**Background**

A state building authority renews floors in schools, hospitals and stations. Tilers are scarce, and lifting large tiles on their knees wears them out. Under a framework tender the authority wants a mobile floor tiling robot with an arm, which spreads adhesive on the screed and lays the tiles. About 200 a year will go to regional depots, whose fitters maintain them with hand tools.

**Goals**

- Lay 800 × 800 × 10 mm tiles with 2 mm joints, each within 0.5 mm of its place, at one tile a minute.
- Handle tiles of up to 20 kg.
- Carry six tiles and the adhesive to bed them.
- Be resettable for square tiles from 450 to 900 mm.
- Work six hours on a charge, from a 48 V supply.
- Travel at 0.4 m/s or more, and climb ramps of 1 in 10 fully loaded.

**Constraints**

- Mass without tiles and adhesive: 700 kg at most.
- Pass a 900 mm clear doorway with 800 mm tiles aboard.
- Work in a lane 802 mm wide between laid tiles, without touching them.
- Stand firmly on screed that is 5 mm out of plane under the machine.
- Deliver adhesive of up to 10 Pa s; everything it touches is washed out daily.
- End the arm in a tool face to ISO 9409-1-80-6-M8, so that other tools fit.
- An emergency stop must not drop a tile. ISO 10218-1 and ISO 3691-4 apply.
- Cement dust and splashed water are normal.
- The battery must be exchangeable without a crane.
- The maker is a sheet-metal and machining shop. The volume doesn't carry pressure die-casting tools, and heavy units are assembled by two fitters with one hoist.

# The design

## What the lane and the tile demand

A comb 770 mm wide that leaves 7 mm on average needs 0.77 × 0.80 × 0.007 m³ = 4.3 l a tile, or 26 l for six. Loaded with seven tiles (102 kg) and 28 l of adhesive (45 kg), a 664 kg machine weighs about 810 kg.

The hardest arm case is 20 kg at full reach, 1.79 m from the shoulder's axis. The arm's own weight counts too, and the same moment tries to tip the base.

## Backing away from the finished floor

The robot backs along its lane. The spreader is at the tool end, and the arm reaches over it to set the tile on the fresh bed.

| Choice | Taken | Rejected, and why |
|---|---|---|
| Tile store | 35° rest over the body | Flat on top: 800 + 236 mm of arm foot exceeds the 978 mm body |
| Running gear | Four driven wheels, steered ±100° | Two driven wheels with castors: can't roll sideways into the next lane |
| Uneven screed | Rear wheels on a rocker | Springs: the base would lean whenever the arm swings |
| Adhesive feed | Hopper, pump and nozzle beam | Trough over the comb: about 42 kg would hang on the lift |
| Joint gearing | Strain wave | Planetary with 3 arcmin play: 1.6 mm at 1.79 m, nearly a whole joint |

## Four wheels that stand still under a swinging arm

The rocker turns ±0.75°. At a 460 mm track that follows 6 mm.

It has a price. A free rocker leaves a triangle of support, only 115 mm to each side at mid-wheelbase. At 1,090 N m the centre of mass moves 1,090 / (9.81 × 684) = 0.16 m, so the robot would tip. Two hydraulic rams therefore block the rocker whenever the wheels stand: 10 kN × 0.128 m = 1,280 N m. With all four wheels bearing, the limit is 230 mm. After the base's own imbalance I expect about 50 mm to remain, still to be tested. Stopping a falling arm on the brake asks more, as the reducer's friction adds to its grip: at 76% efficiency up to 1,280 / 0.76 = 1,680 N m. That moves the centre of mass 0.25 m and would lift the wheels, so the arm's reach and speed sideways need limits, still to be worked out.

Each wheel gets 58 N m, so four give 4 × 58 / 0.09 = 2.6 kN. The ramp takes 810 × 9.81 × 0.1 = 0.8 kN plus rolling drag. Each wheel's supply crosses its steering axis in a slip ring.

## An arm that uses nearly all its shoulder

Upper arm, forearm, wrist, gripper and tile (21, 22, 9, 16 and 20 kg) act at about 0.40, 0.95, 1.64, 1.79 and 1.79 m. That makes 1,060 N m.

| Joint | Need, N m | Rated / peak | Motor × ratio | Brake holds |
|---|---|---|---|---|
| Waist | acceleration only | 500 / 800 | 9 × 160 | 1,280 |
| Shoulder | 1,060 | 1,090 / 1,530 | 9 × 160 | 1,280 |
| Elbow | 460 | 580 / 800 | 9 × 120 | 960 |
| Wrist pitch | 80, tile level | 130 / 217 | 1.3 × 120 | 240 |
| Wrist turn | 180 × sin 35° = 103, tile sloped as on the rest | 130 / 217 | 1.3 × 120 | 240 |
| Flange | acceleration only | 60 / 105 | 1.3 × 100 | 200 |

The shoulder's rating needs 76% efficiency from its reducer. Every reducer carries its output on its own crossed roller bearing.

The arm stands on a tower of two 10 mm channels, 200 mm square. Even if its 120 mm windows ran its full height, it would tilt 1.06 × 10⁶ × 487 / (210,000 × 24 × 10⁶) = 0.0001 rad, or 0.2 mm at the gripper.

The joints' wires run inside the hollow shafts at waist and wrist. Past shoulder and elbow they lie in outside conduits, which limit those joints to 185° and 190°. The gripper's cable stays in its own conduit past the wrist too.

## Holding a tile and shaking it down

Four 130 mm cups hold the tile. At half a bar one cup carries about 550 N, against 196 N for the heaviest tile. Rubber isolators keep the bedding vibrators' shaking out of the arm. Two hooded cameras look down at the front corners. The vacuum stays on the 24 V supply in a stop, so the tile stays up.

## Even adhesive across 770 mm

A plain tube fed in the middle would starve its ends. An acetal distributor forks four times, so the way to each of 16 nozzles is equally long. It fills a 100 × 30 × 5 mm stainless tube and pushes out endways for washing.

A switch stops the pump at 8 bar. On the tube's 90 mm inside face that gives 0.8 × 90² / (2 × 5²) = 130 MPa. As 304 yields at about 205 MPa, the reserve is 205 / 130 = 1.58, where 1.5 is usual; at 10 bar it would be only 1.27. In the nozzle wall, 14 mm holes every 48 mm leave 34 / 48 = 0.71 of the metal, so the reserve may fall to 1.58 × 0.71 = 1.1. That wall must be thickened or stiffened, and the tube then pressure tested. Normal delivery needs an estimated 6.5 bar, 3 of them in the spreader, which leaves 1.5 bar below the switch.

The hopper's side profile of 0.165 m² × 0.184 m, less the space under its chute, holds 28 l.

## Pieces for 200 robots a year

| Family | Material | Process, and what it asks |
|---|---|---|
| Deck, tower, frame | S235 | Laser, brake, saw; welded, with the wheel seats bored in plates of their own |
| Body panels | DC01 | Laser and brake; large plain bends |
| Hopper, spreader, comb | 304 | Laser, brake, saw; open corners for TIG |
| Gears, axles, rotor shafts | C45 | Turned; gears hobbed and hardened, seats ground |
| Arm housings, upper arm | A356 | Sand cast; draft, cores, milled seats |
| Motor housings, flanges | 6061 | Turned and drilled |
| Forearm | 6061 tube | Sawn, ends bored |
| Joint caps, gear cases | ABS | Simple two-part moulds; 1° draft |
| Skids, lid, distributor | Acetal | Sawn or milled |

Motors, reducers, bearings, brakes, encoders, slides, pump, battery, cups and safety parts are bought.

## Built from the floor up

1. Weld the chassis; hang the rocker and wheel modules.
2. Fit tower, battery, electrics, pump, hopper and spreader.
3. Lower the body frame on.
4. Build each joint as a cartridge on the bench, slide it into its housing, and join the arm from the foot outward.
5. Add gripper and covers. The wiring goes in along the way, while each place is still open. A trial build must show that two fitters with one hoist manage every heavy unit.

For service, the 80 kg battery slides out sideways on acetal skids. Side panels come off with four screws and a wing screw. The spreader's ends unscrew, and a hatch under the tiles opens over the pump's auger. Hand tools do for all this, but not for pressed bearings, whose units must be exchanged whole.

## Check against the brief

| Target | Verdict |
|---|---|
| 2 mm joints within 0.5 mm | To be tested |
| One tile a minute | To be tested; a bed takes 9 s at 30 l/min |
| 20 kg | Elbow and wrist torques met with the tile level or sloped as on the rest. The shoulder's 3% margin isn't shown: weights and efficiency are to be measured, and the arm lightened if they fall short; tipping reserve to be tested within the sideways limits |
| Six tiles and their adhesive | Six tiles fit. The hopper holds 28 l for 26 l; what stays in it, the pump and the hose is to be measured, and the hopper enlarged if that is over 2 l |
| Tiles of 450 to 900 mm | Missed in part: cups and rest have second positions, but the spreader suits only the 800 mm lane, and the cameras stay at the 800 mm tile's corners. Other lanes need their own spreaders and camera seats; a lane under 640 mm is too narrow for the wheels, which measure 638 mm over their gear cases, so would the buyer take tiles below that size two abreast? A spreader for a lane over 900 mm must come off at doorways. |
| Six hours at 48 V | To be tested; 180 Ah allows 1.4 kW on average |
| 0.4 m/s, ramp 1 in 10 | Met: 0.53 m/s, and 2.6 kN for 0.8 kN plus rolling drag |
| 700 kg | 664 kg summed; to be weighed |
| 900 mm doorway | Met in width: 821 mm over the camera hoods |
| 802 mm lane | Spreader fits with 797 mm; steering to within 2.5 mm to be tested |
| 5 mm out of plane | The rocker follows 6 mm; firmness under the arm hangs on the sideways limits |
| 10 Pa s, daily washing | Flow to be tested; washing access provided |
| ISO tool face | Met as drawn: six M8 on 80 mm, 50 mm pilot, 8 mm pin |
| Stop without dropping a tile | The cups hold 4 × 550 = 2,200 N for 196 N, but a stop may tip the robot until the sideways limits are set |
| ISO 10218-1, ISO 3691-4 | Missed until the sideways limits, the stop buttons, the third scanner and the jack are settled; then to be assessed |
| Dust and splashes | To be tested; joints have lip seals, and the wrist's caps and the elbow's cover have gaskets. The shoulder box's sides and the gripper's box have foam seals, as their bare sheet edges would let dust and water through to the boards. The shoulder box's foot still stands 0.5 mm clear of the turret plate, and must get a seal too, as must the body's side panels and rear cover, with the power board behind them |
| Battery without a crane | Met with a low trolley beside the robot, 61 mm high like the skids, as 80 kg is too much to lift by hand |

Weak spots, all still open:

- A 20 kg tile held upright asks about 180 N m of the wrist, above its rating though under its peak. The controller must bar every tilt that asks more than the rated 130 N m: sideways that is beyond 46°, but with the tile swung outward already beyond 17°, as 80 × cos 17° + 180 × sin 17° = 129 N m.
- Parked over the rest, the elbow stands about 2 m high, so the arm must be lowered ahead for low doors; scanner fields for that pose are yet to be set.
- The comb leaves 15 mm uncombed along each side of the tile. If trials show that bedding doesn't fill it, the outer notches must be deepened.
- The front and the right side have no stop button; each must get one. At the front the tiles overhang the plate, and on the right the tank and pump stand in the cable's way, so places and cable ways are still to be worked out.
- The lowered gripper shades part of the front scanner's view, so it must move slowly there; a third scanner, at the front right corner, must cover most of that part, and what a passing tile hides from both is still to be checked.
- Without power the arm has to be hoisted against its slipping brake; a hand jack carried on board must free anyone caught beneath. Under the gripper it has to lift (1,060 + 1,680) / 1.79 = 1.5 kN, and under the elbow, 0.79 m out, 3.5 kN, so one for 5 kN is strong enough. With the arm out sideways, though, the near wheels lift at (684 × 9.81 × 0.23 + 1,060) / (1.79 + 0.23) = 1.3 kN, before the brake slips. How to hold the base down, the jack's seat on board and its way under a low tile are still to be worked out.

None of the changes still to come is in the model below. I hold its release for the sideways and tilt limits, the nozzle wall, the parts for other lanes, the missing seals, the stop buttons, the scanner and the jack.

design.py (build123d, millimetres) builds the pieces and their assembly, and ends with product, the parts list, where each made piece names the folder of its shop programs. Its other words: bodies: what moves as one, the first standing still; joins: how the copies of a body hold; joints: a tree, each at 0 in the pose drawn; stops: copies that meet at the end of a range; loops: pins that close a linkage; couples: gears, screws, belts and cables; followers: pushed along until they touch; rolls: how it runs on the floor; cables: drawn only; order: each copy with the way it comes from, and how far; show: about six seconds of the product at work; along: threaded on before the wire is fixed; yearly: how many are made in a year; spec: the ratings, loads, sizes and flows of such a product; drives: what moves each axis; tools: tool points with their payload; harnesses: wires and cables with their ends, holds and runs, cut to length. Part 1 of 7:

FILE: design.py
"""Floor tile paving robot: a four-wheel-steered base with adhesive spreader, a six-axis arm and a suction gripper."""

from contextlib import contextmanager
from math import acos, atan2, cos, degrees, hypot, pi, radians, sin, tan
from types import SimpleNamespace as Sizes

from build123d import *


# ---------------------------------------------------------------- standard sizes
PITCH = {3: 0.5, 4: 0.7, 5: 0.8, 6: 1.0, 8: 1.25, 10: 1.5, 12: 1.75}
CLEAR = {3: 3.4, 4: 4.5, 5: 5.5, 6: 6.6, 8: 9, 10: 11, 12: 13.5}
COUNTERBORE = {4: 7.6, 5: 9.5, 6: 11, 8: 14.5, 10: 17.5}
CAP_HEAD = {3: 5.5, 4: 7, 5: 8.5, 6: 10, 8: 13, 10: 16, 12: 18}  # ISO 4762
BUTTON_HEAD = {3: 5.7, 4: 7.6, 5: 9.5, 6: 10.5}  # ISO 7380
RIVET_NUT = {5: 7, 6: 9}  # the hole for each thread
SUNK_HEAD = 2.24  # ISO 10642, in diameters
G14, G14_PITCH = 13.16, 1.337  # ISO 228 G1/4
G12, G34, G12_PITCH = 20.96, 26.44, 1.814  # ISO 228 G1/2 and G3/4
K5, N7 = 0.01, 0.02  # a bearing's shaft seat over its nominal size, and its fixed housing seat under it
EDGE = 0.5  # lead-in on turned edges
REAMING_STOCK, DOWEL_OVER = 0.3, 0.01  # a dowel to m6 in its H7 hole
MOULD_DRAFT = 1
BOARD_T, BOARD_HOLE = 1.6, {3: 3.2, 4: 4.3}

# ---------------------------------------------------------------- chassis
DECK_Z, DECK_T, DECK_X, DECK_Y, TAIL_X, TAIL_Y = 330, 15, 380, 445, 215, 530
UNDER_DECK = DECK_Z - DECK_T
RAIL_W, RAIL_H, RAIL_WALL, RAIL_OUT = 40, 60, 4, 375
RAIL_IN, RAIL_Z, RAIL_LOW = RAIL_OUT - RAIL_W, UNDER_DECK - RAIL_H / 2, UNDER_DECK - RAIL_H
RING_Y, BOSS_D = (-335, 375), 30
MIDDLE_RAIL_Y = 120  # ahead of the tower
BAY_Y, BAY_Z, BAY_TOP, BAY_T, BAY_BEND = 156, 35, 275, 10, 16
RUNNER_W, RUNNER_H, RUNNER_Y, SKID_T, SKID_WEAR, SKID_LENGTH, SKID_SCREWS_X = 30, 12, 105, 4, 1, 740, (-345, 0, 345)
BATTERY, BATTERY_LUG_X = (616, 284, 192), 322
RUNNER_Z, BATTERY_Z = BAY_Z + BAY_T + RUNNER_H / 2, BAY_Z + BAY_T + RUNNER_H + SKID_T
BATTERY_PLUG = (-285, 0)
DOOR_T, DOOR_REAR = 3, 185
DOOR_SCREWS = [(y, z) for y in (-RUNNER_Y, RUNNER_Y) for z in (RUNNER_Z, RAIL_Z)]
DOOR_LOCK = (96, 192)
FRONT_T, FRONT_X, FRONT_TOP, APRON_X, APRON_Z = 8, 349, 468, 298, 172
FRONT_Y = -DECK_Y - FRONT_T
TOWER_Y, TOWER_W, TOWER_WALL, TOWER_TOP, TOWER_PLATE, TOWER_PLATE_T = 350, 200, 10, 860, 300, 20
TOWER_FOOT_Y, TOWER_FOOT, TOWER_FOOT_T = 128, (288, 42), 3  # the feet lift the tower clear of the rocker
TOWER_SCREWS_X = (-125, -85, 85, 125)
TOWER_SCREWS = [(x, side * TOWER_FOOT_Y) for x in TOWER_SCREWS_X for side in (1, -1)]
TOWER_Z = DECK_Z + TOWER_FOOT_T
TOWER_LENGTH = TOWER_TOP - TOWER_Z - 2 * TOWER_PLATE_T
TOWER_WINDOW, TOWER_WINDOW_Z = 120, 270
LIDAR_W, LIDAR_H, LIDAR_CASE, LIDAR_SCREWS = 80, 95, 55, [(-48, 0), (48, 0)]
# The lidars stand at opposite corners, and each watches two sides; the front one scans over the slide cover and the lifted spreader
REAR_LIDAR_AT, FRONT_LIDAR_AT, LIDAR_PLATE_T = (355, 455), (-358, -518, 283), 8
LIDAR_BRACKET_T, LIDAR_BRACKET_X, LIDAR_BRACKET_SCREWS = 4, (-378, -306), [(-338, 340), (-318, 340)]

# ---------------------------------------------------------------- wheel modules
WHEEL_X, WHEEL_Y, WHEEL_D, WHEEL_W, RIM_D, BAND_D = 230, 300, 180, 70, 150, 158
AXLE_Z, AXLE_D, AXLE_KEY, KEY_DEPTH = WHEEL_D / 2, 20, 6, 3.5
MODULE, BACKLASH = 2, 0.12
STEER_TEETH, PINION_TEETH, WHEEL_TEETH, MOTOR_TEETH = 80, 20, 70, 54
PINION_REACH = MODULE * (STEER_TEETH + PINION_TEETH) / 2
DRIVE_RISE = MODULE * (WHEEL_TEETH + MOTOR_TEETH) / 2
SLEW = Sizes(bore=55, split=85, d=120, h=15, inner_pcd=65, outer_pcd=105, holes=8, sunk=5.4, inner_land=77, outer_land=93)  # crossed roller ring RU85
STEER_FACE, STEER_RIM, RING_SEAT_T, DRIVE_FACE, CABLE_WAY = 20, 4, 3, 16, 44
SLIP = Sizes(d=30, flange=52, flange_t=3, pcd=43, cap=15, length=34, rotor=20, flats=15.6, tail=82, lead=76)  # capsule slip ring, from the deck's top
LEAD_WAY, LEAD_WAY_H, DRIVE_SOCKET_Z = 16, 9, -153  # the wheel servo's lead lies under the fork block and passes the inner cheek
FORK_TOP = UNDER_DECK - RING_SEAT_T - SLEW.h - STEER_FACE
STEER_SHAFT = (DECK_Z - FORK_TOP - STEER_FACE - 5, DECK_Z - FORK_TOP - 1.5)  # shoulder and end below the deck's top
FORK_IN, FORK_W, FORK_T, CHEEK_T = 45, 100, 25, 16
FORK_OUT = FORK_IN + CHEEK_T
CHEEK_SCREWS, CHEEK_DOWELS = ([(x, FORK_TOP - FORK_T / 2 - AXLE_Z) for x in (-reach, reach)] for reach in (34, 17))
FORK_SCREWS, FORK_DOWELS, FORK_DOWEL = [(x, y) for x in (-15, 15) for y in (-38, 38)], [(0, -36), (0, 36)], 6
WHEEL_BEARING = (AXLE_D, 47, 14)  # 6204
GEAR_X = FORK_OUT + 2
SERVO = Sizes(d=62, pilot=40, pilot_depth=4, hole=28, pcd=52, shaft=14, key=5, flange=90, flange_pcd=76, flange_pilot=50)  # size 60 planetary gearbox
CASE_R, CASE_H, CASE_WALL, CASE_KNEE, CASE_TOP_X = 78, 28, 3, 128, 42
CASE_SCREWS = [(x, y) for x in (-70.5, 70.5) for y in (52, 112)]
AXLE_KEYS = {"Wheel key": (0, 50), "Gear key": (GEAR_X + 5.2, 18)}  # middle and length
# The rear modules stand on a rocker, so that all four wheels bear on a screed that is up to 6 mm out of plane
ROCKER_W, ROCKER_GAP, ROCKER_SWING, REAR_PINION_TURN = 90, 3, 0.75, 18
ROCKER_BEAM, ROCKER_H, ROCKER_PIN, ROCKER_PIN_LENGTH = 280, 40, 20, 140
ROCKER_Z, ROCKER_STOP_X = UNDER_DECK - ROCKER_H / 2, 130
ROCKER_STOPS = [(x, WHEEL_Y - TOWER_Y - 20) for x in (ROCKER_STOP_X, -ROCKER_STOP_X)]  # two locked screws in the tower's base
# Two rams follow the rocker while the wheels roll and block it when they stand, so that the arm works on all four wheels
ROCKER_LOCKS = [(x, WHEEL_Y - TOWER_Y + 20) for x in (128, -128)]
LOCK = Sizes(d=36, nose=25, height=80, plunger=14, piston=22, piston_z=(10, 22), stroke=2)
ROCKER_BLOCK, ROCKER_BLOCK_SCREWS = (80, 25), [(-28, 0), (28, 0)]
ROCKER_SEAT_DEPTH = 23  # blind, so that the two blocks keep the pin in
ROCKER_BUSH = Sizes(d=26, length=20, flange=32, flange_t=3)  # ISO 2795; its bore is sized last, once it is pressed in, to run on the m6 pin
ROCKER_BLOCK_Y = ROCKER_W / 2 + 0.1 + ROCKER_BUSH.flange_t + ROCKER_BLOCK[1] / 2

# ---------------------------------------------------------------- body
BODY_X, BODY_TOP, SKIN_T, REAR_Y = 376, 900, 2, 525
SIDE_LINE = [(352, FRONT_Y), (BODY_X, -215), (BODY_X, 372), (358, 442)]
REAR_LINE = [(357, 444), (200, REAR_Y), (-200, REAR_Y), (-357, 444)]
SLOPE_ANGLE, SLOPE_Z, SLOPE_T, SLOPE_LIP_Z = 35, 478, 3, 442
SLOPE = Pos(0, FRONT_Y, SLOPE_Z) * Rot(SLOPE_ANGLE, 0, 0)
TUBE, TUBE_WALL, FRAME_FOOT_T, FRAME_FOOT_REACH = 30, 3, 5, 35
FRAME_X, FRAME_TOP = BODY_X - SKIN_T - TUBE / 2, BODY_TOP - SKIN_T
RIDGE_U = (FRAME_TOP - SLOPE_Z + SLOPE_T * cos(radians(SLOPE_ANGLE))) / sin(radians(SLOPE_ANGLE))
RIDGE_Y = (SLOPE * Pos(0, RIDGE_U, -SLOPE_T)).position.Y
COVER_FRONT, RIDGE_LAP_Y = RIDGE_Y + 5, 176  # the slope sheet laps over the top covers
COVER_SEAL_T, COVER_SEAL_SQUEEZED, COVER_SEAL_W, SEAL_GRIP = 3, 2.5, 14, 0.4
POST_Y, SLOPE_RAIL_U, CROSS_U, TOP_CROSS_Y = (-190, 350), 285, (340, 660), 182
PANEL_SCREWS_Z = ((370, 570), (480, 830))  # on the front and the rear post
SLOPE_SCREWS_U, LIP_SCREWS, TOP_SCREWS_Y, TOP_SCREW_X = (400, 700), [(x, 452) for x in (-220, 220)], (215, 320), 60
HANDLE_AT, HANDLE_SLOT, LATCH_Z, LUG_Y = (-330, 398), (120, 22), 370, (-275, -150)
LATCH_SCREWS_Z, LATCH_T, LATCH_H = (LATCH_Z - 22, LATCH_Z + 22), 2, 12
REAR_SCREW_X = 100
STOP_BUTTONS, RELEASE_BUTTON, SIDE_STOP_AT = [(-175, 780), (175, 780)], (-175, 600), (-290, 520)  # in the rear cover and the left panel
MAIN_SWITCH_Z, CHARGE_SOCKET_Z, SWITCH_DEPTH, SWITCH_STUDS = 640, 520, 42, (-13, 13)  # in the rear cover's left facet
AERIAL_AT, AERIAL_LEAN = (205, 495), 22
TILE, TILE_T, TILES_ON_REST, TILE_U = 800, 10, 6, -49
RACK_X, RACK_W, RACK_T, RACK_LENGTH, STRIP_T, LEDGE_PAD_T = 140, 40, 10, 795, 10, 3
RACK_U, STACK_N = TILE_U - LEDGE_PAD_T, RACK_T + STRIP_T
RACK_HOLES_U = [u + drop for u in CROSS_U for drop in (0, 70)]  # the rack is screwed on 70 lower for 900 mm tiles
STRIP_SCREWS_U, STRIP_SUNK, KEY_HOLE = (0, 300, 620), 5.5, 12
LEDGE_X, LEDGE_T, LEDGE_N, LEDGE_WINDOW = 180, 6, (0, 90), ((-100, 100), (28, 66))
TILE_SENSOR_SCREWS = [(135, 62), (165, 62)]

# ---------------------------------------------------------------- adhesive system
PUMP_X, PUMP_Z, PUMP_NOSE, PUMP_PCD = 280, 400, 76, 58
PUMP_SCREWS = [(PUMP_X + x, y) for x in (-42, 42) for y in (-240, 128)]
THROAT_Y, THROAT_W, THROAT_RIM, THROAT_Z, PUMP_MOTOR_Y = (-215, 110), 104, 12, 446, (145, 325)  # the pump's open throat, over its feed auger
PIPE_SEAL_Z, PRESSURE_PORT_Z = -12, -40  # from the pump's outlet face
DRAIN_AT, DRAIN_Z, DRAIN_THREAD = (PUMP_X, -190), 295, 12  # the trough drains through the deck
TANK_X, TANK_T, TANK_LAND, TANK_SEAL_T, TANK_SEAL_SQUEEZED = (156, 340), 2, 4, 6, 4
TANK_LOW, TANK_TOP, TANK_MOUTH_Y, CHUTE_ANGLE = THROAT_Z + TANK_SEAL_SQUEEZED, 915, (208, 428), 53
TANK_FLOOR = [(-258, 561), (THROAT_Y[0] - 3, TANK_LOW), (THROAT_Y[1] + 3, TANK_LOW), (TANK_MOUTH_Y[1], 790), (TANK_MOUTH_Y[1], TANK_TOP)]  # no wall is flatter than 47 degrees
ROOF_N, ROOF_U = -42, (726, 206.5)  # under the slope and along it
TANK_ROOF = [(p.Y, p.Z) for p in ((SLOPE * Pos(0, u, ROOF_N)).position for u in ROOF_U)]
TANK_ROOF = [(TANK_MOUTH_Y[0], TANK_TOP), (TANK_MOUTH_Y[0], TANK_ROOF[0][1]), *TANK_ROOF]
# The wash-out hatch lies over the auger, under the tiles; its neck comes up through the slope sheet, so the tank never opens into the body
HATCH_AT, HATCH_NECK, HATCH_WALL, HATCH_LID, HATCH_LID_T = (254, 482), (150, 200), 4, ((-92, 92), (-118, 146)), 3
HATCH_STUDS, HATCH_COLLAR = [(x, u) for x in (-84, 84) for u in (-100, 5, 110)], 10
HATCH_SWITCH_AT, HATCH_SWITCH, HATCH_EYE = (0, 126), (40, 24, 22), 18
LEVEL_SWITCH_AT, LEVEL_SOCKET_H = (290, 545), 12  # 5 l, or one bed, are left below it
BULKHEAD_Y = (-250, 140)  # the inner side runs down to the deck between pump and electrics
TANK_LEG_Y, TANK_FOOT, TANK_SCREWS_Y = (-120, 100), 32, (-95, 75)
TANK_MOUTH, TANK_MOUTH_AT = (TANK_X[1] - TANK_X[0], TANK_MOUTH_Y[1] - TANK_MOUTH_Y[0] - 2 * TANK_T), (sum(TANK_X) / 2, sum(TANK_MOUTH_Y) / 2)
GRID_Z, GRID_T, GRID_PITCH, GRID_MESH, GRID_LUG, GRID_LUG_T, TANK_LID_T, TANK_LID_SPIGOT = 875, 3, 13, 10, 18, 6, 10, 6
PIPE_D, PIPE_WALL, PIPE_BEND, PIPE_LEAD, PIPE_RUN, PIPE_FLANGE_T = 28, 2, 45, 10, 90, 6
SLIDE_X, SLIDE_Z, SLIDE_DEPTH, SLIDE_STROKE, SLIDE_MOTOR_X = 175, (180, 335), 58, (-3, 77), 100
SLIDE_SCREWS = [(x, z) for x in (-50, 50) for z in (250, 305)]
CARRIAGE_SCREWS, FRONT_CABLE_HOLES = [(-15, 212), (15, 212)], [(-35, 225), (35, 225), (60, 425), (-322, 400)]
COVER_X, COVER_Z, COVER_DEPTH, COVER_T, WINDOW_W, WINDOW_TOP = 300, (176, 342), 78, 2, 120, 255
COVER_POSTS = [(x, z) for x in (-268, 268) for z in (205, 310)]
BEAM_LENGTH, BEAM_W, BEAM_H, BEAM_Y, BEAM_Z = 774, 30, 100, -560, 98  # 797 over the end screws, in a lane of 802
BEAM_WALL, END_T, END_GASKET_T = 5, 6, 2.5  # with blocked nozzles they hold the pressure at which the pump stops
PIVOT_Z, PIVOT_D, HANGER_W, HANGER_T, HANGER_SLOT, NOZZLES, NOZZLE_D = 110, 12, 50, 8, 18, 16, 14
THRUST_T, PIVOT_LENGTH, PIVOT_PLAY = 1.5, 10, 0.3  # ISO 7379: the shoulder is 0 to 0.25 over its nominal length
HANGER_EYE_T, HANGER_EYE = PIVOT_LENGTH - 2 * THRUST_T - PIVOT_PLAY, (PIVOT_Z - 20, PIVOT_Z + 16)  # milled to thickness
HANGER_Y = FRONT_Y - SLIDE_DEPTH
PIVOT_BOSS = HANGER_Y - HANGER_T - THRUST_T - (BEAM_Y + BEAM_W / 2)
COMB_LENGTH, COMB_T, COMB_TIP, COMB_KNEE, COMB_TOP, NOTCH = 770, 2, (-621, 5), 52, 125, 10
STUDS_X, STUD_Z, STUD_COLLAR, COMB_CLAMP_T, END_LOW = (-260, -190, 190, 260), 105, 7.5, 3, 8
INLET_D, INLET_H, UNION_TAIL = 25, 22, 20
INLET_HOLE = 18
END_NUT, END_NUT_LENGTH = 10, 18  # DIN 6334 M6
END_SCREW_RISE, END_EAR = 40, 10  # the screws stand diagonally about the beam's middle, the front one over the comb
END_SCREWS = [(BEAM_Y - side * (BEAM_W + END_NUT) / 2, BEAM_Z + side * END_SCREW_RISE) for side in (1, -1)]
CHANNELS, CHANNEL_DEPTH = [(20, 29), (16, 6.5), (14, -13), (14, -31.5)], 16  # width and height of each fork of the distributor
INSERT_PLAY, INSERT_CHAMFER, SEAM_RELIEF = (0.75, 0.5), 3, (10, 1)  # for the tube's tolerance, inside corners to R6 and its seam
END_GASKET_WEB = 4  # centres the distributor, which grows into the gasket's windows in the warmth
HOSE_D, HOSE_BORE = 32, 25

# ---------------------------------------------------------------- electrics
TRAY_X, TRAY_Y, TRAY_T, TRAY_MOUNT = (-250, 115), (-235, 145), 5, 20
TRAY_Z = DECK_Z + TRAY_MOUNT + TRAY_T
TRAY_MOUNTS = [(x, y) for x in (TRAY_X[0] + 15, TRAY_X[1] - 15) for y in (TRAY_Y[0] + 15, TRAY_Y[1] - 15)]
TRAY_UNITS = {"Computer": ((10, 60), (170, 110, 55)), "Converter": ((-165, 98), (110, 70, 40)), "Safety relay": ((-115, 9), (45, 102, 80)),
              "Main fuse": ((-200, 5), (70, 30, 25)), "Control fuse": ((-200, -30), (60, 20, 25)), "Contactor": ((-200, -75), (60, 50, 55)),
              "Second contactor": ((-200, -180), (60, 50, 55))}  # place and size
DECK_UNITS = {"Return bar": ((-299, -85), (70, 24, 35)), "Branch fuses": ((-297, -205), (70, 36, 35)), "Brake chopper": ((0, -265), (100, 44, 60))}
SOCKET_SIZES = {"pluggable 3.81 4": (16.6, 11.6), "pluggable 3.81 8": (32, 11.6), "pluggable 5.08 2": (12, 16), "RJ45": (14.2, 13.6), "SMA": (8.6, 8.6)}
SOCKET_SUNK = 4
SOCKETS = {"Computer": {"supply": ("pluggable 3.81 8", -60, -35), "lidar": ("RJ45", -25, -35), "front lidar": ("RJ45", 0, -35), "aerial": ("SMA", 60, -35)},
           "Converter": {"in": ("pluggable 5.08 2", -35, -20), "out": ("pluggable 5.08 2", 15, -20)},
           "Safety relay": {name: (f"pluggable 3.81 {4 if x else 8}", x, y) for name, x, y in (
               ("Second contactor", -11, -42), ("supply", 11, -42), ("Contactor", -11, -28), ("arm", 11, -28), ("front lidar", 0, -14), ("side stop", -11, 0), ("hatch", 11, 0),
               ("rocker", 11, 14), ("stops", -11, 28), ("release", 11, 28), ("lidar", 0, 42))}}
TERMINALS = {"Main fuse": (-22, 22), "Branch fuses": (-24, 0, 24), "Control fuse": (-18, 18), "Contactor": (-16, 16), "Second contactor": (-16, 16), "Return bar": (-24, 0, 24)}
TIE_RAIL_Y, TIE_RAIL_POSTS, TIE_RAIL_W, TIE_RAIL_H, TIE_RAIL_T, TIE_SLOT_Z, TIE_POST = (-197.5, -56.5), (-146, 92), 20, 22, 2, 13, 60
FRONT_OUTLETS = {1: 80, 2: 50, 3: -85, 4: -60, 9: 26, 10: -35, 16: -14, 20: 5}  # number and place along the power board
REAR_OUTLETS = {5: 62, 6: 40, 7: -86, 8: -64, 11: 86, 12: 21, 19: 3, 13: -13, 14: -30, 15: -47}
POWER_BOARD, POWER_BOARD_AT = (220, 150), (-30, -128)
POWER_BOARD_HOLES = [(x, y) for x in (-104, 0, 104) for y in (-69, 69)]
BOARD_POST = 10

# ---------------------------------------------------------------- arm
WAIST_Z, SHOULDER_Z, UPPER_ARM, FOREARM = 990, 1135, 790, 800
LINK_X, FOREARM_X = -140, -65  # output faces of shoulder and elbow; the forearm's middle
WAIST_ANGLE, UPPER_RISE, FORE_DROP = 10, 22, 54
# Motor, brake and encoder sets
LARGE = Sizes(name="Large", shaft=40, bore=31, collar=47, nose=30, bearing=62, spigot=72, width=12, lip=4, stator=115, air=73, body=135, length=86, shield=16, brake=110, brake_h=26,
              encoder_h=10, brake_pcd=98, post_pcd=125, m=4, post=60, spacer=20, tube=28, tube_bore=25, tube_length=214, board=140, flat=56, flange=10, lead_slot=16,
              groove=65, groove_w=2.15, clip_t=2, clip_bore=54.5, clip_gap=16)
SMALL = Sizes(name="Small", shaft=25, bore=19, collar=28.5, nose=20, bearing=37, spigot=47, width=7, lip=3, stator=60, air=38, body=74, length=50, shield=10, brake=56, brake_h=16,
              encoder_h=8, brake_pcd=49, post_pcd=67, m=3, post=40, spacer=10, tube=16, tube_bore=14, tube_length=130, board=88, flat=33, flange=6, lead_slot=10,
              groove=39, groove_w=1.6, clip_t=1.5, clip_bore=32.2, clip_gap=10)
# Strain wave units with their output bearings
SIZE_50 = Sizes(size=50, motor=LARGE, d=215, out=180, pcd=199, m=8, nose=26, length=82, out_pcd=140, out_m=10, out_n=8, wave=125, mouth=4, seal=12, seat=170, ratio=160,
                dowel=6, dowel_length=32, out_dowel_length=24, out_dowel=8, dowel_pcd=140)
SIZE_40 = Sizes(size=40, motor=LARGE, d=170, out=140, pcd=157, m=6, nose=24, length=70, out_pcd=110, out_m=10, out_n=8, wave=100, mouth=4, seal=12, seat=142, ratio=120,
                dowel=4, dowel_length=24, out_dowel_length=24, out_dowel=8, dowel_pcd=110)
SIZE_25 = Sizes(size=25, motor=SMALL, d=110, out=90, pcd=101, m=4, nose=14, length=46, out_pcd=62, out_m=5, out_n=6, wave=62, mouth=2, seal=7, seat=90, ratio=120,
                dowel=3, dowel_length=16, out_dowel_length=16, out_dowel=5, dowel_pcd=50)
SIZE_20 = Sizes(size=20, motor=SMALL, d=90, out=72, pcd=83, m=3, nose=13, length=42, out_pcd=62, out_m=4, out_n=6, wave=50, mouth=2, seal=7, seat=76, ratio=100,
                dowel=2.5, dowel_length=16, out_dowel_length=16, out_dowel=4, dowel_pcd=62)
RING_SCREWS, PILOT_D, PILOT_H, REGISTER, SEAT_PLAY, PLATE_T = 8, 40, 3, 2, 0.04, 1.5
CARTRIDGE_PLAY, REGISTER_PLAY, BOND_PLAY = 0.2, 0.16, 0.06  # in a housing's bore; in a milled register; under retaining compound
CLIP_PLAY = 0.05  # between a rotor's locating bearing and its circlip
LEAD_ANGLE, TIE_FINGER, TUBE_STEP, TUBE_PLAY = -22, 228, 1, 0.02
FOOT_D, FOOT_FLANGE, FOOT_FLANGE_T, FOOT_PCD = 236, 290, 20, 262
TURRET_X, TURRET_Y, TURRET_WING, TURRET_T = (-132, 155), 133, 142, 25
TURRET_TOP = WAIST_Z - REGISTER + TURRET_T
SHOULDER_D, SHOULDER_LENGTH, SHOULDER_FOOT, SHOULDER_WAIST, DRAFT = 238, 116, 22, 85, 1.5
SHOULDER_SCREWS = [(x, y) for x in (-110, -48) for y in (-129, 129)]
SHOULDER_DOWELS, SHOULDER_DOWEL = [(-79, y) for y in (-129, 129)], 6
BOX_X, BOX_TOP, BOX_KNEE, BOX_T = (-22, 217), 1235, 1090, 2
BOX_LUG, BOX_LUG_T, BOX_SLOT, BOX_SEAL_W, SIDE_SEAL_W, SIDE_SEAL_T = 18, 6, 142, 13, 10, 10
BOX_CORNER_SCREWS = [(x + way * (BOX_T + BOX_LUG / 2), BOX_TOP - BOX_T - BOX_LUG / 2) for x, way in zip(BOX_X, (1, -1))]
BOX_SCREWS_X, LAMP_AT, BUS_GLAND_AT, TOOL_GLAND_AT, TOOL_GLAND_TURN = (10, 125), (165, 50), (12, -60), (100, 50), -130
ARM_DEPTH, ARM_PAD, ARM_WALL, ARM_FLOOR, ARM_HUB_T, ARM_HUB_R, ARM_HALF, ARM_COVER_T = 100, 3, 8, 10, 18, 127, 78, 3
ARM_HEAD = [(190, ARM_HALF), (45, 110), (-55, 110), (-102, 62)]  # the elbow end's corners, from the elbow axis
ARM_RIBS = (215, 400, 585)
ARM_TOOLING_HOLES = [(x, y) for x in (312, 538) for y in (-20, 45)]  # hold the casting while it is cut; under the cable box
CABLE_BOX, CABLE_BOX_AT, LID_T = (250, 136, 97), 425, 2
CABLE_BOX_POSTS = [(x, 42) for x in (-95, 95)] + [(0, -10)]
CABLE_BOX_GLANDS = {"bus in": (-90, 45), "bus out": (92, 32), "tool out": (50, 62)}  # on its upper wall
ELBOW_D, ELBOW_LENGTH, ELBOW_WALL, ELBOW_NECK, ELBOW_NECK_D, ELBOW_END, ELBOW_PCD = 204, 195, 8, 170, 114, 302, 184
ELBOW_PLATE_T, ELBOW_GASKET_T, ELBOW_COVER_T = 2, 1, 3
ELBOW_LOBE, ELBOW_GLAND_Z, ELBOW_HOLDER_Z, EYE_BOLTS = (135, 34), 135, 140, [(-58, 62), (-135, 30)]
FORE_D, FORE_WALL, SPIGOT, RADIAL_SCREWS = 110, 5, 30, 6
CLAMPS, CLAMP_REACH = [(215, 30), (590, 58)], 108  # along the forearm, and round it from below
WRIST_1 = Sizes(gear=SIZE_25, d=130, end=165, neck_z=103, neck_d=FORE_D, neck=95, way=84, spigot=True)
WRIST_2 = Sizes(gear=SIZE_25, d=130, end=165, neck_z=108, neck_d=106, neck=87, way=82, spigot=False)
WRIST_3 = Sizes(gear=SIZE_20, d=110, end=153, neck_z=98, neck_d=102, neck=87, way=74, spigot=False)
WRIST_WALL, WRIST_SEAT, CAP_SLANT, CAP_POST, CAP_T, CAP_SUNK = 7, 12, 11, 25, 2.5, 3.5
GASKET_T, GASKET_SQUEEZED, CAP_TAB_W, CAP_TAB_T, CAP_TAB_DEPTH = 3, 2, 16, 2, 5
OUTPUT_D, OUTPUT_T = 90, 16
TOOL_D, TOOL_T, TOOL_PCD, TOOL_PILOT, TOOL_DOWEL = 100, 22, 80, 50, 8  # ISO 9409-1-80-6-M8
CONDUIT_D, HOLDER_RISE, HOLDER_SCREWS = 27, 26, [(-24, 0), (24, 0)]

# ---------------------------------------------------------------- gripper, from the tool flange
HUB_HALF, HUB_T, HUB_EAR, HUB_EAR_W, HUB_BORE = 78, 15, 145, 44, 20
STRUT_D, STRUT_WALL, STRUT_TOP, STRUT_FOOT = 30, 3, (48, 50), (192, 200)
LOWER_Z, LOWER_T, CUP_AT, PAD = -345, 6, (200, 210), (90, 150)
INNER_CUP_AT, INNER_CUP_TURN = (145, 154), 136  # second seats of the feet, for tiles from 450 mm, with a screw on each side of the strut
BLOCK_H, BLOCK_HOLE, ISOLATOR_H, ISOLATOR_Y, CUP_D, CUP_PLATE_T, CUP_H = 37, 64, 30, 48, 130, 12, 10
CUP_PLATE_Z = LOWER_Z - LOWER_T - BLOCK_H - ISOLATOR_H
TILE_Z = CUP_PLATE_Z - CUP_PLATE_T - CUP_H
VIBRATOR, VIBRATOR_X = (40, 26, 25), 36
OUTRIGGER_W, OUTRIGGER_T, OUTRIGGER_SCREWS, CAMERA_REACH, SLEEVE_AT = 30, 15, (104, 132), 507, 330
HOOD_W, HOOD_NECK, HOOD_MOUTH, HOOD_FLARE, HOOD_RIM, HOOD_T, CAMERA_LEAD_Z = 54, 125, 104, 45, 8, 2.5, -112
CAMERA_SCREWS = [(-10, 0), (10, 0)]
LENS_D, LENS_THREAD, LIGHT_Z = 34, 6, -HOOD_NECK - HOOD_FLARE - 2  # the ring light screws on to the lens
RANGER, RANGER_Y, RANGER_Z, BRACKET_T = (90, 44, 56), -198, -36, 5
BRACKET_SCREWS, RANGER_SCREWS = [(-15, -66), (15, -66)], [(-30, RANGER_Y), (30, RANGER_Y)]
RECEIVER_Y, RECEIVER_FOOT = -185, (50, 56, 58)
RANGER_EYE_X, RANGER_EYE, RANGER_SLANT = 36, 10, 35  # two beams pass the receiver, and two slant out past the tile's edge
TOOL_BOX, TOOL_BOX_GLAND, RIM_SEAL_W, RIM_SEAL_H = (300, 206, 82), (0, -70), 5, 5
TOOL_BOX_POSTS = [(x, y) for x in (-132, 132) for y in (-55, 55)]
SEAL_X, SEAL, SEAL_Y, SEAL_Z, SEAL_SQUEEZE = 112, (48, 27, 5), 102, 14, 1.8  # foam blocks round the hoses and leads that leave the box
SEAL_HOLES = {"sensor": (-14, 5), "camera": (-5, 5), "hose": (5, 6), "vibrator": (14, 4)}  # place and diameter
TOOL_UNITS = {"Vacuum pump": ((-65, 10), (80, 45, 55)), "Vacuum reservoir": ((65, 10), (80, 50, 50)), "Valve block": ((0, 78), (70, 36, 36))}
TOOL_BOARD, TOOL_BOARD_AT = (150, 64), (0, -62)
TOOL_BOARD_HOLES = [(x, y) for x in (-70, 70) for y in (-27, 27)]

CUT, KEEP = Mode.SUBTRACT, Mode.INTERSECT
ON_FLOOR = (Align.CENTER, Align.CENTER, Align.MIN)
SIDES = (1, -1)


# ================================================================ features
def polar(r, angle):
    return r * cos(radians(angle)), r * sin(radians(angle))


def circle_of(pcd, count, first=0, about=(0, 0)):
    return [tuple(c + p for c, p in zip(about, polar(pcd / 2, first + 360 * k / count))) for k in range(count)]


def mirrored(half):
    """An outline from its half on +x."""
    return half + [(-x, y) for x, y in reversed(half)]


def level(z):
    return Plane.XY.offset(z)


def across(y):
    """The plane at that y, with x and z as its coordinates; it faces the front."""
    return Plane.XZ.offset(-y)


def radial(r, angle, z):
    """The plane that touches a barrel about z, facing outward."""
    return Plane((*polar(r, angle), z), x_dir=(0, 0, 1), z_dir=(*polar(1, angle), 0))


def outline(points, plane=Plane.XY, corner=0):
    with BuildSketch(plane) as sketch:
        Polygon(*(points if area_of(points) > 0 else points[::-1]), align=None)
        if corner:
            fillet(sketch.vertices(), corner)
    return sketch.sketch


def area_of(points):
    return sum(a[0] * b[1] - b[0] * a[1] for a, b in zip(points, points[1:] + points[:1])) / 2


def broken(points, edge=EDGE):
    """A turned section of (diameter, z) as (radius, z), its square outside corners chamfered."""
    corners, out = [Vector(d / 2, z) for d, z in points], []
    for k, b in enumerate(corners):
        into, onward = (b - corners[k - 1]).normalized(), (corners[(k + 1) % len(corners)] - b).normalized()
        outside = edge and b.X > 0 and into.cross(onward).Z * area_of(points) > 0 and abs(into.dot(onward)) < 0.1
        out += [b - into * edge, b + onward * edge] if outside else [b]
    return [(p.X, p.Y) for p in out]


def turned(points, edge=EDGE):
    return outline(broken(points, edge), Plane.XZ)


def ring(bore, d, z0, z1):
    return [(bore, z0), (d, z0), (d, z1), (bore, z1)]


def folded(line, t, plane, radius=None):
    """The section of a bent sheet: one face follows the line, and the metal lies on its left."""
    points, radius = [Vector(p) for p in line], radius or t
    ways = [(b - a).normalized() for a, b in zip(points, points[1:])]
    lefts = [Vector(-w.Y, w.X) for w in ways]
    with BuildSketch(plane) as sketch:
        with BuildLine():
            for depth in (0, t):
                last = points[0] + lefts[0] * depth
                for k, corner in enumerate(points[1:-1]):
                    turn = atan2(ways[k].cross(ways[k + 1]).Z, ways[k].dot(ways[k + 1]))
                    setback = (radius + t * (turn > 0)) * tan(abs(turn) / 2)
                    start, end = corner - ways[k] * setback + lefts[k] * depth, corner + ways[k + 1] * setback + lefts[k + 1] * depth
                    Line(last, start)
                    TangentArc(start, end, tangent=ways[k])
                    last = end
                Line(last, points[-1] + lefts[-1] * depth)
            for k in (0, -1):
                Line(points[k], points[k] + lefts[k] * t)
        make_face()
    return sketch.sketch


def box_section(w, h, wall, plane=Plane.XY):
    with BuildSketch(plane) as sketch:
        RectangleRounded(w, h, 1.5 * wall)
        RectangleRounded(w - 2 * wall, h - 2 * wall, wall / 2, mode=CUT)
    return sketch.sketch


def discs(plane, spots, d):
    with BuildSketch(plane) as sketch:
        with Locations(*spots):
            Circle(d / 2)
    return sketch.sketch


def rod(d, z0, z1, plane=Plane.XY, spots=((0, 0),), mode=Mode.ADD):
    extrude(discs(plane.offset(z0), spots, d), z1 - z0, mode=mode)


def block(x, y, z, corner=0, mode=Mode.ADD):
    """A block between two values on each axis, its upright edges rounded."""
    extrude(outline([(x[0], y[0]), (x[1], y[0]), (x[1], y[1]), (x[0], y[1])], level(z[0]), corner), z[1] - z[0], mode=mode)


def span(width, middle=0):
    return middle - width / 2, middle + width / 2


def round_tube(d, wall, length):
    with BuildPart() as tube:
        with BuildSketch():
            Circle(d / 2)
            Circle(d / 2 - wall, mode=CUT)
        extrude(amount=length)
    return tube.part


def drill(plane, spots, d, depth):
    """Holes that go down from the plane; a negative depth goes up."""
    extrude(discs(plane, spots, d), -depth, mode=CUT)


def tap(plane, spots, m, depth):
    """Blind threads, the tap drill two pitches deeper."""
    drill(plane, spots, m, depth)
    drill(plane, spots, round(m - PITCH[m], 1), depth + 2 * PITCH[m] * (1 if depth > 0 else -1))


def ream(plane, spots, d, depth):
    """Blind dowel holes, the drill 2 mm deeper."""
    drill(plane, spots, d, depth)
    drill(plane, spots, d - REAMING_STOCK, depth + (2 if depth > 0 else -2))


def counterbore(plane, spots, m, sunk, depth):
    drill(plane, spots, CLEAR[m], depth)
    drill(plane, spots, COUNTERBORE[m], sunk)


def countersink(plane, m, depth, under=0):
    head = SUNK_HEAD * m + 2 * under
    revolve(plane * turned([(0, 0), (head, 0), (CLEAR[m], (CLEAR[m] - head) / 2), (CLEAR[m], -depth), (0, -depth)], 0), Axis(plane.origin, plane.z_dir), mode=CUT)


def mitre(z, angle, keep):
    """Saws a tube along z through its axis at z; the cut rises toward +y by the angle."""
    split(bisect_by=Plane((0, 0, z), z_dir=(0, -sin(radians(angle)), cos(radians(angle)))), keep=keep)


def toothed(teeth, z):
    """An involute spur gear of 20 degrees, with a tooth on +x."""
    pitch = MODULE * teeth / 2
    base, tip, root = pitch * cos(radians(20)), pitch + MODULE, pitch - 1.25 * MODULE
    involute = lambda r: tan(acos(base / r)) - acos(base / r)
    half = lambda r: degrees((pi * MODULE / 2 - BACKLASH) / (2 * pitch) + involute(pitch) - involute(max(r, base)))
    radii = [max(base, root) + (tip - max(base, root)) * k / 2 for k in range(3)]
    with BuildSketch(level(z)) as sketch:
        with BuildLine():
            for k in range(teeth):
                middle = 360 * k / teeth
                for side in SIDES:
                    ThreePointArc(*[polar(r, middle + side * half(r)) for r in radii])
                    if root < base:
                        Line(polar(root, middle + side * half(root)), polar(base, middle + side * half(root)))
                RadiusArc(polar(tip, middle - half(tip)), polar(tip, middle + half(tip)), -tip)
                RadiusArc(polar(root, middle + half(root)), polar(root, middle + 360 / teeth - half(root)), -root)
        make_face()
    return sketch.sketch


def tip_d(teeth):
    return MODULE * (teeth + 2)


def keyway_top(shaft, key):
    """From the axis to the floor of a hub's keyway, DIN 6885."""
    return shaft / 2 + key / 2 - 0.2


def lid(size, t):
    """A sheet lid over z = 0, its four walls folded down, open at the corners."""
    length, width, height = size
    for plane, half, run in ((Plane.XZ, length / 2, width), (Plane.YZ, width / 2, length)):
        extrude(folded([(half, 0), (half, height), (-half, height), (-half, 0)], t, plane), run / 2 - 2.5 * t, both=True)


def ears(at, size):
    """The two screws of a bought unit."""
    return [(at[0] + side * (size[0] / 2 + 6), at[1]) for side in SIDES]


# ================================================================ chassis
WHEELS = {"front right": (1, -1), "front left": (-1, -1), "rear right": (1, 1), "rear left": (-1, 1)}


def wheel_at(sx, sy):
    return sx * WHEEL_X, sy * WHEEL_Y


def pinion_turn(sx, sy):
    """Front pinions stand inboard of their wheels, rear ones ahead of them."""
    return 90 + 90 * sx if sy < 0 else -90 - sx * REAR_PINION_TURN


def pinion_at(sx, sy):
    return circle_of(2 * PINION_REACH, 1, pinion_turn(sx, sy), wheel_at(sx, sy))[0]


FRAME_SCREWS = [(side * FRAME_X, y + way * FRAME_FOOT_REACH) for side in SIDES for y, way in zip(POST_Y, SIDES)]
TANK_SCREWS = [(x + way * (TANK_FOOT - 10), y) for x, way in zip(TANK_X, (-1, 1)) for y in TANK_SCREWS_Y]
DECK_CABLE_HOLES, DECK_GROMMET, FRONT_GROMMET = [(0, -330), (-178, 478)], 40, 24
DECK_TIES = {"rear right": (135, 175), "rear left": (-160, 156), "aerial": (108, 175), "stops": (-136, 175), "lidar": (-112, 175), "release": (-85, 175),
             "switch": (-297, 170), "charge": (-327, 170), "front guard": (-312, -305), "front lidar": (-305, -372), "locks": (60, 175)}  # on posts
LOW_TIES = {"arm fuse": (-266, -140, -90), "tower": (-40, 158, 0), "pump nose": (200, -225, 0), "pump motor": (200, 60, 0)}  # place and turn
TAIL_TIES = {"tail right": (170, 478), "tail left": (-70, 478)}  # under the deck
ROCKER_BLOCKS = [(0, WHEEL_Y + side * ROCKER_BLOCK_Y) for side in SIDES]


def module_holes(sx, sy):
    """The bored seats of a slewing ring and its servo, with their screw holes."""
    top = level(DECK_Z)
    drill(top, [wheel_at(sx, sy)], SLEW.bore, DECK_T)
    drill(top, circle_of(SLEW.inner_pcd, SLEW.holes, 0, wheel_at(sx, sy)), CLEAR[5], DECK_T)
    drill(top, [pinion_at(sx, sy)], SERVO.flange_pilot, DECK_T)
    drill(top, circle_of(SERVO.flange_pcd, 4, 0, pinion_at(sx, sy)), 5, DECK_T)


def module_outline(sx, sy, width):
    with BuildSketch(level(DECK_Z)) as sketch:
        SlotCenterPoint((Vector(wheel_at(sx, sy)) + Vector(pinion_at(sx, sy))) / 2, pinion_at(sx, sy), width)
    return sketch.sketch


def rocker_outline(width, weld_land=0):
    with BuildSketch(level(DECK_Z)) as sketch:
        SlotCenterPoint((0, WHEEL_Y), wheel_at(1, 1), width - 2 * weld_land)
        add([Pos(0, 0, -DECK_Z) * module_outline(sx, 1, width) for sx in SIDES])
    return sketch.sketch


def make_deck():
    top = level(DECK_Z)
    with BuildPart() as deck:
        extrude(outline(mirrored([(DECK_X, -DECK_Y), (DECK_X, DECK_Y), (TAIL_X, TAIL_Y)]), top, 6), -DECK_T)
        extrude(rocker_outline(ROCKER_W + 2 * ROCKER_GAP), -DECK_T, mode=CUT)
        drill(top, [wheel_at(sx, 1) for sx in SIDES], SLEW.d + 2 * ROCKER_GAP, DECK_T)
        for sx in SIDES:
            extrude(module_outline(sx, -1, ROCKER_W + 0.4), -DECK_T, mode=CUT)
        drill(top, [BATTERY_PLUG], 80, DECK_T)
        drill(top, DECK_CABLE_HOLES, DECK_GROMMET, DECK_T)
        drill(top, [(x, TOWER_Y + y) for x, y in TOWER_SCREWS], 12, DECK_T)
        drill(top, [(x, y) for _, y in ROCKER_BLOCKS for x, _ in ROCKER_BLOCK_SCREWS], 10, DECK_T)
        drill(top, FRAME_SCREWS + PUMP_SCREWS, 8, DECK_T)
        drill(top, TANK_SCREWS + TRAY_MOUNTS, 6, DECK_T)
        drill(top, [at[:2] for at in (DECK_TIES | LOW_TIES | TAIL_TIES).values()], 5, DECK_T)
        drill(top, [DRAIN_AT], 30, DECK_T)
        drill(top, [spot for unit in DECK_UNITS.values() for spot in ears(*unit)], 4, DECK_T)
    return deck.part


def make_rocker_plate():
    with BuildPart() as plate:
        extrude(rocker_outline(ROCKER_W, weld_land=8), -DECK_T)
        for sx in SIDES:
            module_holes(sx, 1)
    return plate.part


def make_module_insert():
    """Carries a front wheel module, and is welded flush into the deck; turned over, it fits the other side."""
    with BuildPart() as insert:
        extrude(module_outline(1, -1, ROCKER_W), -DECK_T)
        module_holes(1, -1)
    return insert.part


def make_rocker_beam():
    with BuildPart() as beam:
        Box(ROCKER_BEAM, ROCKER_W, ROCKER_H)
        drill(across(-ROCKER_W / 2), [(0, 0)], ROCKER_PIN, ROCKER_W)
    return beam.part


def make_rocker_block():
    with BuildPart() as support:
        Box(*ROCKER_BLOCK, ROCKER_H)
        drill(across(-ROCKER_BLOCK[1] / 2), [(0, 0)], ROCKER_BUSH.d, ROCKER_SEAT_DEPTH)
        drill(level(ROCKER_H / 2), ROCKER_BLOCK_SCREWS, CLEAR[10], ROCKER_H)
    return support.part


def make_lidar_plate():
    with BuildPart() as plate:
        block(span(LIDAR_W + 32), span(RAIL_W), (0, LIDAR_PLATE_T), 6)
        drill(level(LIDAR_PLATE_T), LIDAR_SCREWS, 5, LIDAR_PLATE_T)
    return plate.part


def make_lidar_bracket():
    (x, y, z), (left, right) = FRONT_LIDAR_AT, LIDAR_BRACKET_X
    line = [(y - LIDAR_W / 2 - 16, z - LIDAR_BRACKET_T), (FRONT_Y, z - LIDAR_BRACKET_T), (FRONT_Y, LIDAR_BRACKET_SCREWS[0][1] + 10)]
    with BuildPart() as bracket:
        extrude(folded(line, LIDAR_BRACKET_T, Plane.YZ.offset(left)), right - left)
        drill(level(z), [(x, y + along) for along, _ in LIDAR_SCREWS], 5, LIDAR_BRACKET_T)
        drill(across(FRONT_Y), LIDAR_BRACKET_SCREWS, CLEAR[6], -LIDAR_BRACKET_T)
    return bracket.part


def make_side_rail():
    """Lies along z as the chassis' y; the door's holes are in both walls, so that it fits either side."""
    wall = Plane.YZ.offset(RAIL_W / 2)
    with BuildPart() as rail:
        extrude(box_section(RAIL_W, RAIL_H, RAIL_WALL), DECK_Y, both=True)
        drill(wall, [(0, y) for y in RING_Y], BOSS_D + 0.5, RAIL_W)
        drill(wall, [(0, side * RUNNER_Y) for side in SIDES], RIVET_NUT[6], RAIL_W)
    return rail.part


def make_end_rail():
    with BuildPart() as rail:
        extrude(box_section(RAIL_W, RAIL_H, RAIL_WALL), RAIL_IN, both=True)
        drill(across(-RAIL_H / 2), [(0, 0)], 6.6, RAIL_WALL)  # weld vent
    return rail.part


LIFTING_BOSS = [(0, -RAIL_W), (BOSS_D, -RAIL_W), (BOSS_D, 0), (BOSS_D + 6, 0), (BOSS_D + 6, 4), (0, 4)]


def make_lifting_boss():
    with BuildPart() as boss:
        revolve(turned(LIFTING_BOSS))
        tap(level(4), [(0, 0)], 12, 24)
    return boss.part


def make_battery_box():
    with BuildPart() as bay:
        extrude(folded([(-BAY_Y, BAY_TOP), (-BAY_Y, BAY_Z), (BAY_Y, BAY_Z), (BAY_Y, BAY_TOP)], BAY_T, Plane.YZ, BAY_BEND), RAIL_OUT, both=True)
        for side in SIDES:
            block((side * (RAIL_IN - 1), side * RAIL_OUT), span(2 * BAY_Y), (RAIL_LOW, BAY_TOP), mode=CUT)
    return bay.part


def make_battery_runner():
    with BuildPart() as runner:
        Box(2 * RAIL_OUT, RUNNER_W, RUNNER_H)
        drill(level(RUNNER_H / 2), [(side * BATTERY_LUG_X, 0) for side in SIDES], 8, RUNNER_H)
        for side in SIDES:
            tap(Plane.YZ.offset(side * RAIL_OUT), [(0, 0)], 6, side * 16)
        drill(level(RUNNER_H / 2), [(x, 0) for x in SKID_SCREWS_X], 4, RUNNER_H)
    return runner.part


def make_battery_skid():
    with BuildPart() as skid:
        Box(SKID_LENGTH, RUNNER_W, SKID_T)
        drill(level(SKID_T / 2), [(side * BATTERY_LUG_X, 0) for side in SIDES], CLEAR[8], SKID_T)
        for x in SKID_SCREWS_X:
            countersink(Plane((x, 0, SKID_T / 2)), 4, SKID_T, SKID_WEAR)
    return skid.part


def make_battery_door():
    with BuildPart() as door:
        block((-BAY_Y, DOOR_REAR), (BAY_Z, UNDER_DECK - 8), (0, DOOR_T), 5)
        drill(level(DOOR_T), DOOR_SCREWS, CLEAR[6], DOOR_T)
        drill(level(DOOR_T), [DOOR_LOCK], 22.5, DOOR_T)
    return door.part

def make_front_plate():
    face = level(FRONT_T)
    with BuildPart() as plate:
        extrude(outline(mirrored([(APRON_X, APRON_Z), (APRON_X, UNDER_DECK), (FRONT_X, UNDER_DECK), (FRONT_X, FRONT_TOP)]), corner=4), FRONT_T)
        drill(face, [(PUMP_X, PUMP_Z)], 36, FRONT_T)
        drill(face, FRONT_CABLE_HOLES, FRONT_GROMMET, FRONT_T)
        drill(face, circle_of(PUMP_PCD, 4, 45, (PUMP_X, PUMP_Z)), CLEAR[6], FRONT_T)
        drill(face, [(side * SLIDE_X + x, z) for side in SIDES for x, z in SLIDE_SCREWS] + LIDAR_BRACKET_SCREWS, 6, FRONT_T)
        drill(face, LIP_SCREWS + COVER_POSTS, 5, FRONT_T)
    return plate.part


def make_tower_channel():
    half = TOWER_W / 2
    with BuildPart() as channel:
        extrude(folded([(-half, 0), (-half, -half), (half, -half), (half, 0)], TOWER_WALL, Plane.XY, 16), TOWER_LENGTH)
        drill(across(-half), [(0, TOWER_WINDOW_Z)], TOWER_WINDOW, TOWER_WALL)
    return channel.part


def tower_plate(screws, d):
    rear = REAR_Y - SKIN_T - TOWER_Y
    with BuildPart() as plate:
        block(span(TOWER_PLATE), (-TOWER_PLATE / 2, rear), (0, TOWER_PLATE_T), 10)
        drill(level(TOWER_PLATE_T), [(0, 0)], 170, TOWER_PLATE_T)
        drill(level(TOWER_PLATE_T), screws, d, TOWER_PLATE_T)
        tap(across(rear), [(side * REAR_SCREW_X, TOWER_PLATE_T / 2) for side in SIDES], 5, -12)
    return plate.part


def make_tower_foot():
    with BuildPart() as foot:
        block(span(TOWER_FOOT[0]), span(TOWER_FOOT[1]), (0, TOWER_FOOT_T), 6)
        drill(level(TOWER_FOOT_T), [(x, 0) for x in TOWER_SCREWS_X], 14, TOWER_FOOT_T)
    return foot.part


def make_tower_base():
    with BuildPart() as base:
        add(tower_plate(TOWER_SCREWS, 14))
        drill(level(TOWER_PLATE_T), ROCKER_STOPS, 12, TOWER_PLATE_T)
        drill(level(TOWER_PLATE_T), ROCKER_LOCKS, LOCK.nose, TOWER_PLATE_T)  # M25 x 1.5
    return base.part


def make_tower_head():
    return tower_plate(circle_of(FOOT_PCD, 8), 12)


# ================================================================ wheel module
def gear_blank(teeth, bore, face, hub_d, hub):
    return [(bore, 0), (tip_d(teeth), 0), (tip_d(teeth), face), (hub_d, face), (hub_d, face + hub), (bore, face + hub)]


STEERING_GEAR = gear_blank(STEER_TEETH, CABLE_WAY, STEER_FACE, SLEW.d + 12, STEER_RIM)[:-1] + [
    (SLEW.d, STEER_FACE + STEER_RIM), (SLEW.d, STEER_FACE), (SLEW.outer_land, STEER_FACE), (SLEW.outer_land, STEER_FACE - 1.5), (CABLE_WAY, STEER_FACE - 1.5)]
RING_SPIGOT = SLEW.bore - 0.02
SLIP_BORE, SLIP_SCREWS = SLIP.d + 0.2, circle_of(SLIP.pcd, 3)
RING_SEAT = [(SLIP_BORE, -8), (RING_SPIGOT, -8), (RING_SPIGOT, 0), (SLEW.inner_land, 0), (SLEW.inner_land, RING_SEAT_T), (RING_SPIGOT, RING_SEAT_T),
             (RING_SPIGOT, RING_SEAT_T + DECK_T), (SLIP_BORE, RING_SEAT_T + DECK_T)]
SLEW_INNER_SCREWS, SLEW_OUTER_SCREWS = circle_of(SLEW.inner_pcd, SLEW.holes), circle_of(SLEW.outer_pcd, SLEW.holes)
STEERING_PINION = gear_blank(PINION_TEETH, SERVO.shaft, STEER_FACE, 26, 4)
WHEEL_GEAR = gear_blank(WHEEL_TEETH, AXLE_D, DRIVE_FACE, 29, GEAR_X - FORK_IN - WHEEL_BEARING[2])
MOTOR_GEAR = gear_blank(MOTOR_TEETH, SERVO.shaft, DRIVE_FACE, 24, 4)
AXLE_ENDS = (-FORK_IN - WHEEL_BEARING[2], GEAR_X + DRIVE_FACE - 0.5)
AXLE = [(0, AXLE_ENDS[0] - 4), (27, AXLE_ENDS[0] - 4), (27, AXLE_ENDS[0]), (AXLE_D + K5, AXLE_ENDS[0]), (AXLE_D + K5, AXLE_ENDS[1]), (0, AXLE_ENDS[1])]
HUB_SIDE = [(AXLE_D, FORK_IN), (29, FORK_IN), (29, FORK_IN - 3), (44, FORK_IN - 3), (44, WHEEL_W / 2), (RIM_D - 0.2, WHEEL_W / 2)]
WHEEL_HUB = HUB_SIDE + [(d, -z) for d, z in reversed(HUB_SIDE)]


def spur_gear(blank, teeth, key):
    bore, height = blank[-1]
    with BuildPart() as gear:
        extrude(toothed(teeth, 0), blank[2][1])
        revolve(turned([(bore, 0), (blank[3][0], 0), *blank[4:]]))
        revolve(turned([(0, 0), (bore + 2 * EDGE, 0), (bore, EDGE), (bore, height - EDGE), (bore + 2 * EDGE, height), (0, height)], 0), mode=CUT)
        block((0, keyway_top(bore, key)), span(key), (0, height), mode=CUT)
    return gear.part


def make_steering_gear():
    """Its rim centres it on the slewing ring."""
    with BuildPart() as gear:
        extrude(toothed(STEER_TEETH, 0), STEER_FACE)
        drill(level(STEER_FACE), [(0, 0)], SLEW.d, STEER_FACE)
        revolve(turned([STEERING_GEAR[0], (STEERING_GEAR[3][0], 0), *STEERING_GEAR[4:]]))
        for spots, d in ((SLEW_OUTER_SCREWS, 5), (FORK_SCREWS, 8), (FORK_DOWELS, FORK_DOWEL)):
            drill(level(STEER_FACE), spots, d, STEER_FACE)
    return gear.part


def make_ring_seat():
    """Centres the slewing ring in its bore in the deck or the rocker, and carries the slip ring, which closes the way into the body."""
    with BuildPart() as seat:
        revolve(turned(RING_SEAT))
        drill(level(RING_SEAT_T), SLEW_INNER_SCREWS, CLEAR[5], RING_SEAT_T)
        tap(level(RING_SEAT_T + DECK_T), SLIP_SCREWS, 3, 8)
    return seat.part


def make_steering_pinion():
    return spur_gear(STEERING_PINION, PINION_TEETH, SERVO.key)


def make_wheel_gear():
    return spur_gear(WHEEL_GEAR, WHEEL_TEETH, AXLE_KEY)


def make_motor_gear():
    return spur_gear(MOTOR_GEAR, MOTOR_TEETH, SERVO.key)


DRIVING_SLOT = [(x, 0) for x in span(SLIP.rotor - 8)]


def make_fork_block():
    """Its slot turns the slip ring's rotor by two flats."""
    with BuildPart() as fork:
        Box(2 * FORK_IN, FORK_W, FORK_T, align=ON_FLOOR)
        with BuildSketch():
            SlotCenterPoint((0, 0), DRIVING_SLOT[1], LEAD_WAY)
        extrude(amount=FORK_T, mode=CUT)
        block((-FORK_IN, 0), span(LEAD_WAY), (0, LEAD_WAY_H), mode=CUT)
        drill(level(FORK_T), FORK_SCREWS, CLEAR[8], FORK_T)
        drill(level(FORK_T), FORK_DOWELS, FORK_DOWEL, FORK_T)
        for side in SIDES:
            ream(Plane.YZ.offset(side * FORK_IN), [(y, FORK_T / 2) for y, _ in CHEEK_DOWELS], FORK_DOWEL, side * 12)
            tap(Plane.YZ.offset(side * FORK_IN), [(y, FORK_T / 2) for y, _ in CHEEK_SCREWS], 8, side * 16)
    return fork.part


def cheek_outline(r, knee, top_x, top, z=0):
    """Round about the axle, straight up to the knee, then narrowing to the top."""
    with BuildSketch(level(z)) as sketch:
        with BuildLine():
            Polyline(*mirrored([(r, 0), (r, knee), (top_x, top)]))
            ThreePointArc((-r, 0), (0, -r), (r, 0))
        make_face()
    return sketch.sketch


def wheel_bearing_seat():
    _, d, width = WHEEL_BEARING
    revolve(turned([(0, 0), (d + 2 * EDGE, 0), (d, EDGE), (d, width), (d - 6, width), (d - 6, CHEEK_T), (0, CHEEK_T)], 0), mode=CUT)


def outer_cheek_blank():
    with BuildPart() as blank:
        extrude(cheek_outline(CASE_R, CASE_KNEE, CASE_TOP_X, FORK_TOP - AXLE_Z), CHEEK_T)
    return blank.part


def inner_cheek_blank():
    with BuildPart() as blank:
        extrude(cheek_outline(FORK_W / 2 + 5, CASE_KNEE, FORK_W / 2, FORK_TOP - AXLE_Z), CHEEK_T)
        block(span(SERVO.d + 4), span(SERVO.d + 4, DRIVE_RISE), (0, CHEEK_T), 6, CUT)
        block(span(LEAD_WAY), (DRIVE_RISE, FORK_TOP - FORK_T + LEAD_WAY_H - AXLE_Z), (0, CHEEK_T), 7, CUT)
    return blank.part


def make_outer_cheek():
    face = level(CHEEK_T)
    with BuildPart() as cheek:
        add(outer_cheek_blank())
        wheel_bearing_seat()
        drill(face, [(0, DRIVE_RISE)], SERVO.hole, CHEEK_T)
        drill(Plane.XY, [(0, DRIVE_RISE)], SERVO.pilot, -SERVO.pilot_depth)
        counterbore(face, circle_of(SERVO.pcd, 4, 45, (0, DRIVE_RISE)), 5, 6, CHEEK_T)
        counterbore(face, CHEEK_SCREWS, 8, 8.5, CHEEK_T)
        drill(face, CHEEK_DOWELS, FORK_DOWEL, CHEEK_T)
        drill(face, CASE_SCREWS, 4, CHEEK_T)
    return cheek.part


def make_inner_cheek():
    with BuildPart() as cheek:
        add(inner_cheek_blank())
        wheel_bearing_seat()
        counterbore(level(CHEEK_T), CHEEK_SCREWS, 8, 8.5, CHEEK_T)
        drill(level(CHEEK_T), CHEEK_DOWELS, FORK_DOWEL, CHEEK_T)
    return cheek.part
